We need a fieldbus adapter board for our thermo chillers. Chip makers want their tool controller to start and stop the chiller, change its set point and read temperatures and alarms over the CAN fieldbus of IEC 62026-3. Plan on 1,500 a year at a middle price: it must be dependable and quick to exchange, but nobody pays for looks.

It goes into an open slot in the panel of the chiller's dry electrical bay, 104 mm wide and 45 mm high. Two M3 threaded holes, 112 mm apart, sit level with the slot's middle. The slot needn't be covered or sealed. Keep the whole unit within 135 mm wide, 110 mm deep with its connectors, and 200 g. The network cable has a five-pole A-coded M12 socket to IEC 61076-2-101, and its nut needs 8 mm of free thread. The chiller's ribbon cable ends in a ten-way socket to IEC 60603-13 and carries 5 V signals. It mustn't shake loose, and people shouldn't have to pull on the ribbon to free it. Fitters are rough: allow for 50 N pushing on the network connector, 30 N sideways on its cable 50 mm in front of the panel, and 30 N pushing on the ribbon socket.

The network offers 11 to 25 V. Keep network and chiller isolated to 500 V, and the heat under 3 W at 24 V, with no fan, in air of 5 to 50 °C. Service staff must set address 0 to 63 and 125, 250 or 500 kbit/s from the front without a computer, and see there whether the unit and the network are healthy. Type and serial number should be readable once it's out. The front gets wiped with isopropanol.

The designer's answer:

The electronics are an isolated CAN node. The mechanical problem is to get a network connector, the settings and the status display to the front, a ribbon connector to the back, and all of it through a slot 45 mm high. The loads come from people handling cables, and the worst is the sideways pull: 30 N at 50 mm is 1,500 N mm at the panel.

**Which way the board lies**

A board standing parallel to the panel would make a shallow unit. With a couple of millimetres free all round, though, the slot passes only about 100 x 40 mm, or 4,000 mm². Lying flat and running back into the bay, the board can be 100 x 60 mm, or 6,000 mm², with the network at its front edge and the chiller at its rear edge. I take the flat board, 1.6 mm thick, in FR4 with four layers.

It needs a front and a floor. A moulded tray would need a tool that 1,500 pieces a year hardly repay, and a separate earth path. A front plate screwed to a shelf adds a joint in the load path. One L-shaped piece of sheet does both jobs. The plate is 100 x 62.5 mm and the face 120 x 30 mm, so the face has a 10 mm ear on each side. The ears stop on the panel, and 3.6 mm holes 112 mm apart take the M3 screws. The body has 2 mm free on each side of the slot.

The bracket is galvanised steel, 1.2 mm thick. Aluminium would be lighter, but the steel weighs only about 80 g (roughly 8,400 mm² x 1.2 mm x 7.85 g/cm³) and the unit comes to 130 g. Steel also holds small threads better. At this volume a turret punch and one brake bend need no dedicated press tool. That asks for an inside radius of one thickness and for holes away from the bend. The lowest face opening starts 7.7 mm above the bend's end. Powder coat withstands the wiping.

**Holding the board off the steel**

Soldered leads end 1.2 mm below the board. On 6 mm standoffs they clear the plate by 4.8 mm; 3 mm ones would leave 1.8 mm, too little once solder and trimming vary. Four bought male-female M3 standoffs stand on a 90 x 50 mm pattern.

Their studs have a 0.75 mm undercut, so a plain tapped hole in the 1.2 mm sheet would engage only 0.45 mm of thread, less than one pitch. I draw a collar 1.1 mm out of the plate at each hole. The engagement becomes 1.55 mm, about three pitches. The collars point away from the board, so the brake's lower die needs slots for the front pair. The studs are 6 mm long, a catalogue size, and their tips stand 4.8 mm below the plate. They end 19.8 mm from the line of the panel screws, where the slot gives 22.5 mm, so I accept that.

M3 x 6 screws with spring washers hold the board. Through 1 mm of washer and 1.6 mm of board they enter the standoff by 3.4 mm, in a bore 4.5 mm deep. At 0.5 N m each clamps with about 830 N (0.5 / (0.2 x 0.003)), far above any push on a connector. The standoff seats, their threads and the backs of the ears are masked against paint, so that the standoffs are earthed through the panel and the cable's shield has a path to the bracket. This masking isn't in the model yet.

**The network plug and its solder**

A panel-mounted M12 plug with loose wires would put cable loads straight into the steel, but someone would have to wire and solder each one by hand. I choose an angled plug soldered to the board, with a U-shaped metal holder. Its shell passes through a 13 mm hole with 0.5 mm of clearance all round and stands 11.2 mm before the face.

The price is that the holder's legs carry the side pull. There are four, each 2 x 1 mm, in two rows 7 mm apart. An upward pull of 30 N acts 63.3 mm before the front row. The rear row then carries 30 x 63.3 / 7 = 271 N and the front row 301 N, so a front leg sees 151 N, or 75 MPa. Half-hard brass, yielding above 150 MPa, takes that; the solder and the board's flexing need a test. The same pull twists the ears. The nearer one takes up to 81 % (90.8 / 112), or 1,220 N mm, which in a section 27.6 x 1.2 mm gives 92 MPa of shear (3 x 1,220 / (27.6 x 1.2²)).

**Settings, lamps and the ribbon**

Sliding code switches would be cheap, but hard to read through a panel. Three ten-step rotary switches give one digit each: address tens, address units and bit rate. Their rotors sit 1.9 mm behind the front surface, where a small screwdriver reaches them and a sleeve doesn't. The 9 mm holes show the whole ring of marks, which is 8 mm across. Two red and green lamps, one for the unit and one for the network, stand 1.5 mm proud of the face in 5 mm holes.

For the ribbon, a plain header would rely on contact friction. I use an angled 2 x 5 header with two long latches. Closed, they hook over the socket; swung out by 45 degrees, their heels lift it by 3.4 mm, which leaves 2.6 mm of pin to clear. The header overhangs the board's rear edge. An 80 x 10 mm notch in the plate leaves its soldered leads open from below, with a 10 mm leg on each side for the rear standoffs.

**Power**

I feed everything from the network, because its voltage is specified and the current available from the chiller isn't. The node is therefore dark without network power. A resettable fuse guards the inlet. I estimate 113 mA at 24 V, which is 2.7 W. The 5 V regulator takes up to 1.6 W of that at 25 V (20 V x 80 mA), so it needs copper planes to spread the heat.

**Putting it together**

The bracket is punched, drawn, tapped, bent and coated, and the standoffs are screwed in. Surface parts are reflowed on one side of the board, then the leaded parts are inserted from that side and soldered. The finished board is held just above the standoffs and slid forward, so that the plug enters its hole. The plug's nose reaches 13.7 mm beyond the inside of the face, and a 16 mm slide clears it. Washers and screws follow, then the electrical test. A polyester label with type and serial number goes on the outside of the plate.

**Check against the brief**

- Slot and screws: met. The body is 100 mm wide in 104 mm; the stud tips have 2.7 mm to spare.
- Size: met, 120 of 135 mm wide and 91.5 of 110 mm deep from latch tips to plug nose.
- Mass: met, 130 g of 200 g; the surface parts, not in the model yet, have the other 70 g.
- Free M12 thread: met, 10.5 mm after the end chamfer, where the nut needs 8 mm.
- 50 N push on the plug: met by calculation. The ears bear on the panel and bend at 37 MPa or less, each holder leg takes 12.5 N of shear and, as the push acts 7.8 mm above the board, 28 N up or down (50 x 7.8 / 7 / 2). That's about 3 MPa in the solder, which shears above 20. The clamped board can't slide: at a friction of 0.1 its screws hold 330 N.
- 30 N side pull: to be tested. The ears' 92 MPa of shear equals 159 MPa in tension, and DX51D guarantees no yield point, so the bracket needs a grade that does, such as S250GD. The plug has no panel nut, so the cable should be tied close to it.
- 30 N on the ribbon socket: to be tested on a soldered board. The nearer ear sees about 19 MPa.
- Ribbon release: to be tested. The latches lift the socket by 3.4 mm, but the pins are 6 mm long. If the rest still grips, the header needs longer heels. Their hold under vibration is to be tested too.
- Address, bit rate and status from the front: the switches and lamps are there; the firmware behind them is to be tested. The face's legend, which must also show which way up it goes, isn't drawn yet.
- 500 V isolation: to be tested on every unit.
- 11 to 25 V supply: to be tested at both ends.
- Under 3 W: estimated at 2.7 W, to be tested.
- Quick exchange: two screws, two connectors and three switches to set; not timed yet.
- 5 to 50 °C without a fan: not shown, to be tested, and the tightest point. I estimate the regulator's junction at 123 °C of 125 °C allowed, and the current limiter's transistor at 140 °C of 150 °C in a lasting overload. That's too close for estimates: before release the regulator must become a switching one or get more copper, and the transistor a larger package.
- Identification: met by the label.
- Wiping: to be tested. The coat withstands isopropanol, but the openings round the switches aren't sealed, so the cloth must be damp, not wet; the buyer has yet to confirm that.
- Middle price: not costed.
- Chiller control over IEC 62026-3, and dependability: not shown; firmware, conformance and lifetime are to be tested.

Before ordering boards, the pin numbers of the controller and the fast optocouplers must be held against their data sheets. The chiller's reset line must also be confirmed as open collector; a push-pull output would hold the node in reset while the chiller is off.

design.py (build123d, millimetres) builds the pieces and their assembly, and ends with product, the parts list, where each made piece names the folder of its shop programs. Its other words: bodies: what moves as one, the first standing still; joins: how the copies of a body hold; joints: a tree, each at 0 in the pose drawn; holds_by: the pair that keeps a setting, or hand, or load; stops: copies that meet at the end of a range; order: each copy with the way it comes from, and how far; show: about six seconds of the product at work; stands: false if it is held, hung or bolted down; mounted: what a wall, door or bench holds; part_of: the larger machine; yearly: how many are made in a year; spec: the ratings, loads, sizes and flows of such a product.

FILE: design.py
"""Fieldbus adapter of a thermo chiller: a circuit board on four standoffs in a bent steel bracket."""
from math import cos, radians

from build123d import *


# Bracket. Places are counted from the middle of the board, parts up, with the face toward +y.
SHEET, BEND_R = 1.2, 1.2
PLATE_W, REAR_Y, FACE_Y = 100, -30, 32.5
FACE_W, FACE_H, FACE_CORNER = 120, 30, 0.5
NOTCH_W, NOTCH_D, NOTCH_R, LEG_CHAMFER = 80, 10, 0.6, 1
EAR_PITCH, EAR_HOLE = 112, 3.6
PLUG_HOLE = 13
DIAL_HOLE, LAMP_HOLE = 9, 5
COLLAR_H, COLLAR_TIP = 1.1, 3.7  # drawn out of the plate to carry the studs' thread, thinning toward the tip
LABEL_W, LABEL_D, LABEL_T, LABEL_R, LABEL_AT = 36, 12, 0.1, 1.5, (-22.2, -4.2)

# Board and its fastening
BOARD_W, BOARD_D, BOARD_T, BOARD_HOLE = 100, 60, 1.6, 3.5
POST_PITCH_X, POST_PITCH_Y = 90, 50
POSTS = [(i * POST_PITCH_X / 2, j * POST_PITCH_Y / 2) for j in (-1, 1) for i in (-1, 1)]
M3, M3_PITCH = 3, 0.5
POST_H, POST_AF, POST_STUD, POST_CHAMFER, POST_BAR, POST_EDGE = 6, 5.5, 6, 0.3, 6.5, 0.45
POST_BORE, UNDERCUT_D, UNDERCUT_L = 4.5, 2.35, 0.75
WASHER_D, WASHER_BORE, WASHER_T, WASHER_SPLIT = 5.6, 3.1, 1, 0.2
SCREW_L, HEAD_D, HEAD_H, HEAD_R, CROSS = 6, 5.6, 2.4, 1.3, (3, 0.7, 1.6)
BOARD_TOP = SHEET + POST_H + BOARD_T
GRID, TAIL = 2.54, 2.8  # pitch of leads, and their length below the board's top

# Network plug: IEC 61076-2-101, M12 x 1, A-coded, five pins. Its origin lies under the front of the holder.
PLUG_AT, PLUG_Z = (34.8, 20.5), 7.8
M12, M12_PITCH, SHELL_L, SHELL_THREAD, SHELL_BORE, SHELL_CHAMFER = 12, 1, 23.2, 14, 10, 0.7
RIVET_D, RIVET_T = 12.6, 0.8
NECK_D, BEAD_D = 11.2, 10.6
RIM_D, RIM_T, RIM_R = 10.5, 1.3, 0.4  # the cable's nut, 10.9 in its bore, passes over the rim
MOUTH_D, MOUTH_DEPTH, KEY_W, KEY_H = 8.5, 10, 1.4, 1
CONTACT_D, CONTACT_CIRCLE, CONTACT_L, CONTACT_HOLE = 1, 5, 6.5, 1.3
HOLDER_W, HOLDER_D, HOLDER_H, HOLDER_T, HOLDER_R = 16.8, 10.5, 14.5, 1, 1.5
HOLDER_LEG, HOLDER_HOLE = 2, 2.5
HOLDER_LEGS = [(i * (HOLDER_W - HOLDER_T) / 2, y) for i in (-1, 1) for y in (-HOLDER_R - HOLDER_LEG / 2, HOLDER_LEG / 2 - HOLDER_D)]  # at the ends of the cheeks
PIN_OFF = CONTACT_CIRCLE / 2 * cos(radians(45))
CONTACT_ROW, CONTACT_STEP = -6.5, 3
CONTACTS = [(i * PIN_OFF, CONTACT_ROW - j * CONTACT_STEP, PLUG_Z + j * PIN_OFF) for i, j in ((-1, 1), (1, 1), (1, -1), (-1, -1), (0, 0))]  # knees of pins 1 to 5

# Host header: IEC 60603-13, 2 x 5, angled. Its origin lies between the latch pivots, its mouth toward -y.
HEADER_AT, HEADER_Z = (-22.8, -31.5), 4.4
SHROUD_W, SHROUD_H, SHROUD_BACK, SHROUD_WAIST, SHROUD_MOUTH = 32, 8.8, 10, 2, -3.5
HORN_W, HORN_TIP = 23, -7.5
POCKET_W, POCKET_H, POCKET_FLOOR, KEYWAY_W = 18, 6.5, 3.8, 4.1
RECESS_W, RECESS_D, RECESS_WALL, LUG = 15.4, 3.4, 0.8, (3, 4.5, 0.6)
HORN_PIT, MARK_R, MARK_DEPTH = (1.3, 0.6, 1), 1.2, 0.2
RIB_W, RIB_H, RIB_GAP = 1.2, 0.4, 9
PIN_SIDE, PIN_L, PIN_ROW, PIN_HOLE = 0.64, 6, 6, 1
HEADER_PINS = [((2 - n) * GRID, PIN_ROW + k * GRID, HEADER_Z + (k - 0.5) * GRID) for n in range(5) for k in (1, 0)]  # knees of pins 1 to 10
PIVOT_X, PIVOT_D, PIVOT_BORE = 10.7, 1.4, 0.7
LATCH_T, LATCH_PLAY, LATCH_SWING = 4, 0.2, 45
LATCH_L, LATCH_REST, LATCH_SHOULDER = 15, 1, (5, 2)
LATCH_HOOK = [(-LATCH_REST, -1.5), (-LATCH_REST, -11.7), (-3.9, -11.7), (-3.9, -13), (-2.4, -LATCH_L), (2.8, -LATCH_L), (2.8, -13.5), (1.8, -9), (2.5, -3.5)]
LATCH_HEEL = [LATCH_SHOULDER, (0, 4.7), (-2.4, 4.7), (-3.3, POCKET_FLOOR), (-0.8, POCKET_FLOOR), (-0.8, 1.4), (-1.7, 0.5), (-1.7, -0.5)]  # lifts the socket 3.4
HEEL_ROOM_X, HEEL_ROOM_Y = 6.3, -2
GRIP_COUNT, GRIP_PITCH, GRIP_GROOVE = 7, 0.7, 0.35

# Rotary code switches: bit rate, address tens, address units
DIALS = [(x, 24.3) for x in (-16, 11.2, 0)]
CASE_W, CASE_D, CASE_H, CASE_CHAMFER, CASE_FOOT, CASE_GAP = 11, 11, 11.5, 0.6, 0.7, 0.5
DIAL_Z, ROTOR_D, ROTOR_L, ROTOR_PROUD, ROTOR_PLAY = 6, 5, 3, 0.8, 0.1
SLOT_L, SLOT_W, SLOT_DEPTH, ARROW_R = 3, 0.7, 1, 1
STEPS, TICK_R, TICK_L, TICK_W = 10, 3.5, 1, 0.3
DIAL_LEADS = [(i * GRID, j * GRID) for j in (-1, 0) for i in (-1, 0, 1)]
LEAD_D, LEAD_HOLE = 0.5, 0.8

# Status lamps, with the origin under the back of the flange, and the resettable fuse
LAMPS, LAMP_Z = [(x, 28.5) for x in (-38, -31)], 5
LENS_D, LENS_L = 4, 5.5
FLANGE_D, FLANGE_T = 4.8, 1
LAMP_LEADS = [(0, -5), (GRID / 2, -3), (-GRID / 2, -3)]  # cathode, green, red
FUSE_AT, FUSE_FOOT, FUSE_LEAN = (28, 0.5), 2, 7
FUSE_W, FUSE_H, FUSE_T, FUSE_CORNER, FUSE_EDGE = 12, 12.3, 2.7, 1.8, 1.1
SLEEVE_D, SLEEVE_TIP, SLEEVE_H = 1.8, 1, 3.5
RIDGE_D, RIDGE_L, RIDGE_PROUD, RIDGE_END = 1.6, 8, 0.3, 0.7
FUSE_LEADS = [(0, GRID), (0, -GRID)]

LEAD_HOLES = [(PLUG_AT, CONTACTS, CONTACT_HOLE), (PLUG_AT, HOLDER_LEGS, HOLDER_HOLE), (HEADER_AT, HEADER_PINS, PIN_HOLE), (FUSE_AT, FUSE_LEADS, LEAD_HOLE),
              *[(at, DIAL_LEADS, LEAD_HOLE) for at in DIALS], *[(at, LAMP_LEADS, LEAD_HOLE) for at in LAMPS]]
UP, DOWN = (Align.CENTER, Align.CENTER, Align.MIN), (Align.CENTER, Align.CENTER, Align.MAX)
AHEAD, BEHIND = (Align.CENTER, Align.MIN), (Align.CENTER, Align.MAX)


def upright(y, z=0):
    """A sketch plane parallel to the face; it extrudes toward -y."""
    return Plane(origin=(0, y, z), x_dir=(1, 0, 0), z_dir=(0, -1, 0))


def bent_leads(knees, tip_y, d):
    """Round leads that rise from the board and turn toward the face."""
    with BuildPart() as leads:
        for x, y, z in knees:
            with BuildLine() as path:
                FilletPolyline((x, y, -TAIL), (x, y, z), (x, tip_y, z), radius=1.2 * d)
            with BuildSketch(Plane(origin=(x, y, -TAIL))):
                Circle(d / 2)
            sweep(path=path.wire())
    return leads.part


def make_bracket():
    bend = BEND_R + SHEET
    with BuildPart() as bracket:
        with BuildSketch(Plane.YZ) as section:
            Polygon((REAR_Y, 0), (FACE_Y, 0), (FACE_Y, FACE_H), (FACE_Y - SHEET, FACE_H), (FACE_Y - SHEET, SHEET), (REAR_Y, SHEET), align=None)
            fillet(section.vertices().sort_by_distance((FACE_Y - SHEET, SHEET))[0], BEND_R)
            fillet(section.vertices().sort_by_distance((FACE_Y, 0))[0], bend)
        extrude(amount=PLATE_W / 2, both=True)
        with BuildSketch(upright(FACE_Y, bend)):  # the ears begin where the bend ends
            RectangleRounded(FACE_W, FACE_H - bend, FACE_CORNER, align=AHEAD)
        extrude(amount=SHEET)
        with BuildSketch():
            with Locations((0, REAR_Y)):
                RectangleRounded(NOTCH_W, 2 * NOTCH_D, NOTCH_R)
        extrude(amount=SHEET, mode=Mode.SUBTRACT)
        with Locations(POSTS):
            Cone(COLLAR_TIP / 2, (M3 + SHEET) / 2, COLLAR_H, align=DOWN)
            Hole(M3 / 2)  # tapped M3
        chamfer(bracket.edges().filter_by(Axis.Z).group_by(Axis.Y)[0], LEG_CHAMFER)
        with BuildSketch(upright(FACE_Y)):
            for x, z, d in face_holes():
                with Locations((x, z)):
                    Circle(d / 2)
        extrude(amount=SHEET, mode=Mode.SUBTRACT)
    return bracket.part


def face_holes():
    """x, height and diameter of the openings for panel screws, plug, dials and lamps."""
    return [*[(i * EAR_PITCH / 2, FACE_H / 2, EAR_HOLE) for i in (-1, 1)], (PLUG_AT[0], BOARD_TOP + PLUG_Z, PLUG_HOLE),
            *[(x, BOARD_TOP + DIAL_Z, DIAL_HOLE) for x, _ in DIALS], *[(x, BOARD_TOP + LAMP_Z, LAMP_HOLE) for x, _ in LAMPS]]


def make_board():
    with BuildPart() as board:
        with BuildSketch():
            Rectangle(BOARD_W, BOARD_D)
            with Locations(POSTS):
                Circle(BOARD_HOLE / 2, mode=Mode.SUBTRACT)
            for at, leads, d in LEAD_HOLES:
                with Locations(at), Locations([lead[:2] for lead in leads]):
                    Circle(d / 2, mode=Mode.SUBTRACT)
        extrude(amount=BOARD_T)
    return board.part


def make_label():
    with BuildPart() as label:
        with BuildSketch():
            RectangleRounded(LABEL_W, LABEL_D, LABEL_R)
        extrude(amount=LABEL_T)
    return label.part


def make_standoff():
    with BuildPart() as standoff:
        Cylinder(POST_BAR / 2, POST_H, align=UP)
        chamfer(standoff.edges().filter_by(GeomType.CIRCLE), POST_EDGE)
        with BuildSketch():
            RegularPolygon(POST_AF / 2, 6, major_radius=False, rotation=30)
        extrude(amount=POST_H, mode=Mode.INTERSECT)
        with Locations((0, 0, POST_H)):
            Hole(M3 / 2, POST_BORE)
        Cylinder(UNDERCUT_D / 2, UNDERCUT_L, align=DOWN)
        with Locations((0, 0, -UNDERCUT_L)):
            Cylinder(M3 / 2, POST_STUD - UNDERCUT_L, align=DOWN)
        chamfer(standoff.edges().group_by(Axis.Z)[0], POST_CHAMFER)
    return standoff.part


def make_spring_washer():
    with BuildPart() as washer:
        Cylinder(WASHER_D / 2, WASHER_T, align=UP)
        Hole(WASHER_BORE / 2)
        with Locations((WASHER_D / 2, 0, WASHER_T / 2)):
            Box(WASHER_D, WASHER_SPLIT, 4 * WASHER_T, rotation=(30, 0, 0), mode=Mode.SUBTRACT)
    return washer.part


def make_screw():
    with BuildPart() as screw:
        Cylinder(HEAD_D / 2, HEAD_H, align=UP)
        fillet(screw.edges().group_by(Axis.Z)[-1], HEAD_R)
        Cylinder(M3 / 2, SCREW_L, align=DOWN)
        with Locations((0, 0, HEAD_H)), PolarLocations(0, 2, angular_range=180):
            Box(*CROSS, align=DOWN, mode=Mode.SUBTRACT)
    return screw.part


def make_plug_holder():
    with BuildPart() as holder:
        with BuildSketch() as channel:
            Rectangle(HOLDER_W, HOLDER_D, align=BEHIND)
            fillet(channel.vertices().group_by(Axis.Y)[-1], HOLDER_R)
            with Locations((0, -HOLDER_T)):
                RectangleRounded(HOLDER_W - 2 * HOLDER_T, 2 * HOLDER_D, HOLDER_R - HOLDER_T, align=BEHIND, mode=Mode.SUBTRACT)
        extrude(amount=HOLDER_H)
        fillet(holder.edges().filter_by(Axis.X).group_by(Axis.Y)[0].group_by(Axis.Z)[-1], HOLDER_R)
        with BuildSketch(upright(0, PLUG_Z)):
            Circle(NECK_D / 2)
        extrude(amount=HOLDER_T, mode=Mode.SUBTRACT)
        with Locations(HOLDER_LEGS):
            Box(HOLDER_T, HOLDER_LEG, TAIL, align=DOWN)
    return holder.part


def make_plug_shell():
    with BuildPart() as shell:
        # barrel, neck, and the rim that is rolled over the holder
        for y, d, bore, length in ((SHELL_L, M12, SHELL_BORE, SHELL_L), (0, NECK_D, SHELL_BORE, HOLDER_T), (-HOLDER_T, RIVET_D, BEAD_D, RIVET_T)):
            with BuildSketch(upright(y, PLUG_Z)):
                Circle(d / 2)
                Circle(bore / 2, mode=Mode.SUBTRACT)
            extrude(amount=length)
        chamfer(shell.edges().group_by(Axis.Y)[-1].sort_by(SortBy.RADIUS)[-1], SHELL_CHAMFER)
    return shell.part


def make_plug_contacts():
    return bent_leads(CONTACTS, SHELL_L + RIM_T - MOUTH_DEPTH + CONTACT_L, CONTACT_D)


def make_plug_insert():
    front, contacts = upright(SHELL_L + RIM_T, PLUG_Z), make_plug_contacts()
    with BuildPart() as insert:
        with Locations(front):
            Cylinder(RIM_D / 2, RIM_T, align=UP)
            Cylinder(SHELL_BORE / 2, RIM_T + SHELL_L + HOLDER_T, align=UP)
        with Locations(upright(-HOLDER_T, PLUG_Z)):
            Cylinder(BEAD_D / 2, RIVET_T, align=UP)
        fillet(insert.edges().group_by(Axis.Y)[-1], RIM_R)
        with BuildSketch(front):
            Circle(MOUTH_D / 2)
            with Locations((0, MOUTH_D / 2)):
                SlotOverall(2 * KEY_H, KEY_W, rotation=90, mode=Mode.SUBTRACT)  # key between pins 1 and 2
        extrude(amount=MOUTH_DEPTH, mode=Mode.SUBTRACT)
        add(contacts, mode=Mode.SUBTRACT)
    return insert.part


def make_header_pins():
    with BuildPart() as pins:
        for x, y, z in HEADER_PINS:
            with Locations((x, y, -TAIL)):
                Box(PIN_SIDE, PIN_SIDE, TAIL + z + PIN_SIDE / 2, align=UP)
            with Locations((x, y, z)):
                Box(PIN_SIDE, y - POCKET_FLOOR + PIN_L, PIN_SIDE, align=(*BEHIND, Align.CENTER))
    return pins.part


def make_header_shroud():
    pins = make_header_pins()
    stop_y = Vector(LATCH_SHOULDER).rotate(Axis.Z, LATCH_SWING).Y  # the open latch's shoulder lands here
    with BuildPart() as shroud:
        with BuildSketch():
            Polygon((0, SHROUD_MOUTH), (POCKET_W / 2, SHROUD_MOUTH), (POCKET_W / 2, HORN_TIP), (HORN_W / 2, HORN_TIP),
                    (SHROUD_W / 2, SHROUD_WAIST), (SHROUD_W / 2, SHROUD_BACK), (0, SHROUD_BACK), align=None)
            with Locations((PIVOT_X, 0)):
                Circle(PIVOT_D / 2, mode=Mode.SUBTRACT)
            with Locations((0, SHROUD_BACK - RECESS_D)):  # well for the pins' knees
                Rectangle(RECESS_W, RECESS_D - RECESS_WALL, align=AHEAD, mode=Mode.SUBTRACT)
            with Locations((RECESS_W / 2 + RECESS_WALL, SHROUD_BACK - RECESS_D)):  # gap between well and lug
                Rectangle((SHROUD_W - RECESS_W) / 2 - RECESS_WALL - LUG[0], RECESS_D, align=Align.MIN, mode=Mode.SUBTRACT)
        extrude(amount=SHROUD_H)
        with Locations((SHROUD_W / 2, SHROUD_BACK, SHROUD_H)):
            Box(*LUG, align=(Align.MAX, Align.MAX, Align.MIN))
        with BuildSketch(Plane.XY.offset(HEADER_Z)):  # slot for the latch
            for x, y in ((PIVOT_X - LATCH_REST, HORN_TIP), (HEEL_ROOM_X, HEEL_ROOM_Y)):
                with Locations((x, y)):
                    Rectangle(SHROUD_W, stop_y - y, align=Align.MIN)
        extrude(amount=(LATCH_T + LATCH_PLAY) / 2, both=True, mode=Mode.SUBTRACT)
        with Locations((RIB_W / 2, HORN_TIP)):  # the shroud stands on two rails and a middle rib
            Box(RIB_GAP, POCKET_FLOOR - HORN_TIP, RIB_H, align=Align.MIN, mode=Mode.SUBTRACT)
        with Locations([((POCKET_W + HORN_W) / 4, HORN_TIP, HEADER_Z + k * (SHROUD_H + LATCH_T) / 4) for k in (-1, 1)]):
            Box(*HORN_PIT, align=(*AHEAD, Align.CENTER), mode=Mode.SUBTRACT)
        mirror(about=Plane.YZ)
        with BuildSketch(Plane.XY.offset(SHROUD_H)), Locations((HEADER_PINS[0][0], SHROUD_MOUTH + 2 * MARK_R)):  # arrow at pin 1
            RegularPolygon(MARK_R, 3, rotation=-90)
        extrude(amount=-MARK_DEPTH, mode=Mode.SUBTRACT)
        with BuildSketch(upright(POCKET_FLOOR, HEADER_Z)):  # pocket and keyway for the ribbon socket
            Rectangle(POCKET_W, POCKET_H)
            Rectangle(KEYWAY_W, SHROUD_H, align=AHEAD)
        extrude(amount=POCKET_FLOOR - SHROUD_MOUTH, mode=Mode.SUBTRACT)
        add(pins, mode=Mode.SUBTRACT)
    return shroud.part


def make_latch():
    with BuildPart() as latch:
        with BuildSketch():
            Polygon(*LATCH_HOOK, *LATCH_HEEL, align=None)
            Circle(PIVOT_D / 2, mode=Mode.SUBTRACT)
            with Locations((GRIP_GROOVE / 2, -LATCH_L)), GridLocations(GRIP_PITCH, 0, GRIP_COUNT, 1):
                Rectangle(GRIP_GROOVE, 2 * GRIP_GROOVE, mode=Mode.SUBTRACT)
        extrude(amount=LATCH_T / 2, both=True)
    return latch.part


def make_latch_pin():
    with BuildPart() as pin:
        Cylinder(PIVOT_D / 2, SHROUD_H)
        Hole(PIVOT_BORE / 2)
    return pin.part


def make_switch_case():
    front = upright(CASE_D / 2, DIAL_Z)
    with BuildPart() as case:
        with BuildSketch(Plane.XZ) as section:
            Rectangle(CASE_W, CASE_H, align=AHEAD)
            chamfer(section.vertices().group_by(Axis.Y)[-1], CASE_CHAMFER)
            Rectangle(CASE_W - 2 * CASE_FOOT, CASE_GAP, align=AHEAD, mode=Mode.SUBTRACT)
        extrude(amount=CASE_D / 2, both=True)
        with BuildSketch(front):
            Circle((ROTOR_D + ROTOR_PLAY) / 2)
        extrude(amount=ROTOR_L - ROTOR_PROUD, mode=Mode.SUBTRACT)
        with BuildSketch(front), PolarLocations(TICK_R, STEPS, start_angle=90):
            Rectangle(TICK_L, TICK_W)
        extrude(amount=TICK_W, mode=Mode.SUBTRACT)
        with BuildSketch(Plane.XY.offset(-TAIL)), Locations(DIAL_LEADS):
            Circle(LEAD_D / 2)
        extrude(amount=TAIL + CASE_GAP)
    return case.part


def make_switch_rotor():
    with BuildPart() as rotor:
        with BuildSketch(upright(0)):
            Circle(ROTOR_D / 2)
        extrude(amount=ROTOR_L)
        with BuildSketch(upright(0)):  # screwdriver slot with an arrow head
            Rectangle(SLOT_W, SLOT_L)
            with Locations((0, (SLOT_L - ARROW_R) / 2)):
                RegularPolygon(ARROW_R, 3, rotation=90)
        extrude(amount=SLOT_DEPTH, mode=Mode.SUBTRACT)
    return rotor.part


def make_lamp():
    leads = bent_leads([(x, y, LAMP_Z) for x, y in LAMP_LEADS], FLANGE_T / 2, LEAD_D)
    with BuildPart() as lamp:
        with BuildSketch(Plane.XY.offset(LAMP_Z)):
            Rectangle(FLANGE_D, FLANGE_T, align=AHEAD)
            SlotOverall(LENS_L, LENS_D, rotation=90, align=(Align.MIN, Align.CENTER))
            Rectangle(LENS_D, LENS_D / 2, align=AHEAD)
            split(bisect_by=Plane.YZ)
        revolve(axis=Axis((0, 0, LAMP_Z), (0, 1, 0)))
        add(leads)
    return lamp.part


def make_fuse():
    slab = Plane.YZ.rotated((0, FUSE_LEAN, 0))
    with BuildPart() as ridge:
        Cylinder(RIDGE_D / 2, RIDGE_L, rotation=(-90, 0, 0), align=UP)
        fillet(ridge.edges().filter_by(GeomType.CIRCLE), RIDGE_END)
    with BuildPart() as fuse:
        with BuildSketch(slab), Locations((0, FUSE_FOOT)):
            RectangleRounded(FUSE_W, FUSE_H, FUSE_CORNER, align=AHEAD)
        extrude(amount=FUSE_T / 2, both=True)
        fillet([edge for face in fuse.faces().sort_by(SortBy.AREA)[-2:] for edge in face.edges()], FUSE_EDGE)
        with Locations(slab), Locations([(i * GRID, FUSE_FOOT, i * ((FUSE_T - RIDGE_D) / 2 + RIDGE_PROUD)) for i in (-1, 1)]):
            add(ridge.part)  # a lead lies on each face, under the dip coat
        with Locations(FUSE_LEADS):
            Cone(SLEEVE_TIP / 2, SLEEVE_D / 2, SLEEVE_H, align=UP)  # the coat runs down the leads
            Cylinder(LEAD_D / 2, TAIL, align=DOWN)
    return fuse.part


# The unit is placed plate up and level, with the free edge of its face at z = 0.
UNIT = Pos(0, 0, FACE_H) * Rot(0, 180, 0)
DECK = UNIT * Pos(0, 0, BOARD_TOP)
PLUG, HEADER = DECK * Pos(*PLUG_AT), DECK * Pos(*HEADER_AT)
PIVOTS = [HEADER * Pos(0, 0, HEADER_Z) * Rot(0, turn, 0) * Pos(PIVOT_X, 0, 0) for turn in (0, 180)]
ROTORS = [DECK * Pos(x, y + CASE_D / 2 + ROTOR_PROUD, DIAL_Z) for x, y in DIALS]

if __name__ == "__main__":
    standoff, washer, screw = make_standoff(), make_spring_washer(), make_screw()
    latch, latch_pin, case, rotor, lamp = make_latch(), make_latch_pin(), make_switch_case(), make_switch_rotor(), make_lamp()
    assembly = Compound(children=[
        UNIT * make_bracket(),  # Bracket-1
        UNIT * Pos(*LABEL_AT, -LABEL_T) * make_label(),  # Label-1
        DECK * Pos(0, 0, -BOARD_T) * make_board(),  # Circuit board-1
        *[UNIT * Pos(x, y, SHEET) * Rot(0, 0, 30) * standoff for x, y in POSTS],  # Standoff
        *[DECK * Pos(x, y) * washer for x, y in POSTS],  # Spring washer
        *[DECK * Pos(x, y, WASHER_T) * screw for x, y in POSTS],  # Screw
        PLUG * make_plug_holder(),  # Plug holder-1
        PLUG * make_plug_shell(),  # Plug shell-1
        PLUG * make_plug_insert(),  # Plug insert-1
        PLUG * make_plug_contacts(),  # Plug contacts-1
        HEADER * make_header_shroud(),  # Header shroud-1
        HEADER * make_header_pins(),  # Header pins-1
        *[place * latch for place in PIVOTS],  # Latch
        *[place * latch_pin for place in PIVOTS],  # Latch pin
        *[DECK * Pos(*at) * case for at in DIALS],  # Switch case
        *[place * rotor for place in ROTORS],  # Switch rotor
        *[DECK * Pos(*at) * lamp for at in LAMPS],  # Lamp
        DECK * Pos(*FUSE_AT) * make_fuse(),  # Fuse-1
    ])


def copies(piece, count):
    return [f"{piece}-{n + 1}" for n in range(count)]


M12_PLUG = "circular connector M12 A, 5 pins, male, angled, board mount with holder, 60 V, 4 A"
LATCH_HEADER = "shrouded pin header 2x5, 2.54 mm pitch, angled, with long eject latches"
CODE_SWITCH = "rotary code switch, BCD, 10 detents, angled, 11 mm, 24 V 25 mA"
LATCHES, SETTINGS = ["left latch", "right latch"], ["bit rate", "address tens", "address units"]
SOLDERED = ["Plug holder-1", "Plug contacts-1", "Header pins-1", "Fuse-1", *copies("Switch case", 3), *copies("Lamp", 2)]
FROM_BELOW = {"from": [0, 0, -1], "travel": 30}

product = {
    "name": "Thermo chiller fieldbus adapter board",
    "part_of": "thermo chiller",
    "yearly": 1500,
    "pieces": {
        "Bracket": {"folder": "bracket", "material": "galvanised steel DX51D", "finish": "#f0e6cd paint",
                    "threads": [{"male": False, "d": M3, "pitch": M3_PITCH, "from": [x, y, -COLLAR_H], "to": [x, y, SHEET]} for x, y in POSTS]},
        "Circuit board": {"folder": "board", "material": "FR4", "finish": "#0d4020 plastic"},
        "Label": {"folder": "label", "material": "PET", "finish": "#fffdf0 plastic"},
        "Standoff": {"bought": "male-female hexagon standoff M3 x 6 + 6, 5.5 across flats, brass", "material": "brass, nickel plated", "finish": "nickel", "grams": 1.4,
                     "threads": [{"male": True, "d": M3, "pitch": M3_PITCH, "from": [0, 0, -UNDERCUT_L], "to": [0, 0, -POST_STUD]},
                                 {"male": False, "d": M3, "pitch": M3_PITCH, "from": [0, 0, POST_H], "to": [0, 0, POST_H - POST_BORE]}]},
        "Spring washer": {"bought": "spring lock washer M3, DIN 7980, square section, 3.1 x 5.6 x 1", "material": "zinc steel", "finish": "zinc steel", "grams": 0.1},  # plated spring steel, drawn pressed flat
        "Screw": {"bought": "ISO7045 M3x6", "finish": "nickel"},
        "Plug holder": {"bought": M12_PLUG, "material": "brass, nickel plated", "finish": "nickel", "grams": 3.6},
        "Plug shell": {"bought": M12_PLUG, "material": "brass, nickel plated", "finish": "nickel", "grams": 7.2,  # its thread takes the network cable's coupling nut
                       "threads": [{"male": True, "d": M12, "pitch": M12_PITCH, "from": [0, SHELL_L, PLUG_Z], "to": [0, SHELL_L - SHELL_THREAD, PLUG_Z]}]},
        "Plug insert": {"bought": M12_PLUG, "material": "pa66", "finish": "#93a3cc plastic", "grams": 1.7},
        "Plug contacts": {"bought": M12_PLUG, "material": "brass, gold plated", "finish": "gold", "grams": 1.2},
        "Header shroud": {"bought": LATCH_HEADER, "material": "PBT-GF30 V0", "finish": "black plastic", "grams": 3.2},
        "Header pins": {"bought": LATCH_HEADER, "material": "brass, gold plated", "finish": "gold", "grams": 0.6},
        "Latch": {"bought": LATCH_HEADER, "material": "PBT-GF30 V0", "finish": "black plastic", "grams": 0.5},
        "Latch pin": {"bought": LATCH_HEADER, "material": "stainless steel 304", "finish": "stainless steel", "grams": 0.1},
        "Switch case": {"bought": CODE_SWITCH, "material": "PBT-GF30 V0", "finish": "#ffe600 plastic", "grams": 1.5},
        "Switch rotor": {"bought": CODE_SWITCH, "material": "PBT-GF30 V0", "finish": "white plastic", "grams": 0.1},
        "Lamp": {"bought": "red and green LED, 4 mm, common cathode, 2 V 20 mA", "material": "epoxy", "finish": "#f4f4ec plastic", "grams": 0.2},
        "Fuse": {"bought": "resettable PTC fuse, radial, 72 V, 0.9 A hold", "material": "epoxy", "finish": "#f7d117 plastic", "grams": 0.7},
    },
    "bodies": {"frame": ["Bracket-1"],
               **{name: [copy] for name, copy in zip(LATCHES + SETTINGS, copies("Latch", 2) + copies("Switch rotor", 3))}},
    "joins": [["Label-1", "Bracket-1", "glue"], *[[copy, "Circuit board-1", "solder"] for copy in SOLDERED],
              *[[copy, "Header shroud-1", "press"] for copy in copies("Latch pin", 2)]],  # spring pins that come fitted in the header, drawn at their fitted size
    "joints": [*[{"name": name, "type": "hinge", "on": "frame", "moves": name, "at": list(place.position), "axis": list(place.z_axis.direction),
                  "range": [0, LATCH_SWING], "holds_by": [f"Latch pin-{n}", f"Latch-{n}"]} for n, (name, place) in enumerate(zip(LATCHES, PIVOTS), 1)],  # pivot friction as sold, drawn without interference
               *[{"name": name, "type": "hinge", "on": "frame", "moves": name, "at": list(place.position), "axis": [0, -1, 0],
                  "holds_by": [f"Switch case-{n}", f"Switch rotor-{n}"]} for n, (name, place) in enumerate(zip(SETTINGS, ROTORS), 1)]],  # turns without end over ten detents, which are undrawn
    "stops": [{"joint": name, "at": at, "between": [f"Latch-{n}", "Header shroud-1"]} for n, name in enumerate(LATCHES, 1) for at in (0, LATCH_SWING)],
    "order": [
        {"put": ["Bracket-1"]},
        {"put": copies("Standoff", 4), **FROM_BELOW},
        {"group": "board", "steps": [
            {"put": ["Circuit board-1"]},
            {"put": ["Header shroud-1", "Header pins-1", *copies("Latch", 2), *copies("Latch pin", 2)], **FROM_BELOW},
            *[{"put": [f"Switch case-{n}", f"Switch rotor-{n}"], **FROM_BELOW} for n in (1, 2, 3)],
            {"put": ["Plug holder-1", "Plug shell-1", "Plug insert-1", "Plug contacts-1"], **FROM_BELOW},
            {"put": [*copies("Lamp", 2), "Fuse-1"], **FROM_BELOW}]},
        {"put": ["@board"], "path": [[0, 0, -0.05], [0, -16, 0], [0, 0, -30]]},
        {"put": copies("Spring washer", 4), **FROM_BELOW},
        {"put": copies("Screw", 4), **FROM_BELOW},
        {"put": ["Label-1"], "from": [0, 0, 1], "travel": 10}],
    "show": [{"move": dict.fromkeys(LATCHES, LATCH_SWING), "seconds": 1.2}, {"move": dict.fromkeys(LATCHES, 0), "seconds": 1},
             {"move": {name: digit * 360 / STEPS for name, digit in zip(SETTINGS, (2, 6, 3))}, "seconds": 2},  # 500 kbit/s, address 63
             {"light": True, "seconds": 1.8}],
    "stands": False,
    "mounted": ["Bracket-1"],  # by the chiller's two M3 screws through the ears
    "spec": {"size": [FACE_W, None, None], "grams": 130, "volts": 24, "watts": 2.7, "ambient": 50, "celsius": [5, 50], "range_c": [5, 50],  # the network gives 11 to 25 V
             "mates": [["Plug shell-1", "M12x1"], ["Bracket-1", f"holes {EAR_PITCH}"], ["Header shroud-1", "IEC 60603-13 10-way"]],
             "loads": [{"on": "Plug shell-1", "newtons": 50, "way": [0, -1, 0]}, {"on": "Plug shell-1", "newtons": 30, "way": [0, 0, 1]},
                       {"on": "Header shroud-1", "newtons": 30, "way": [0, 1, 0]}]},
}
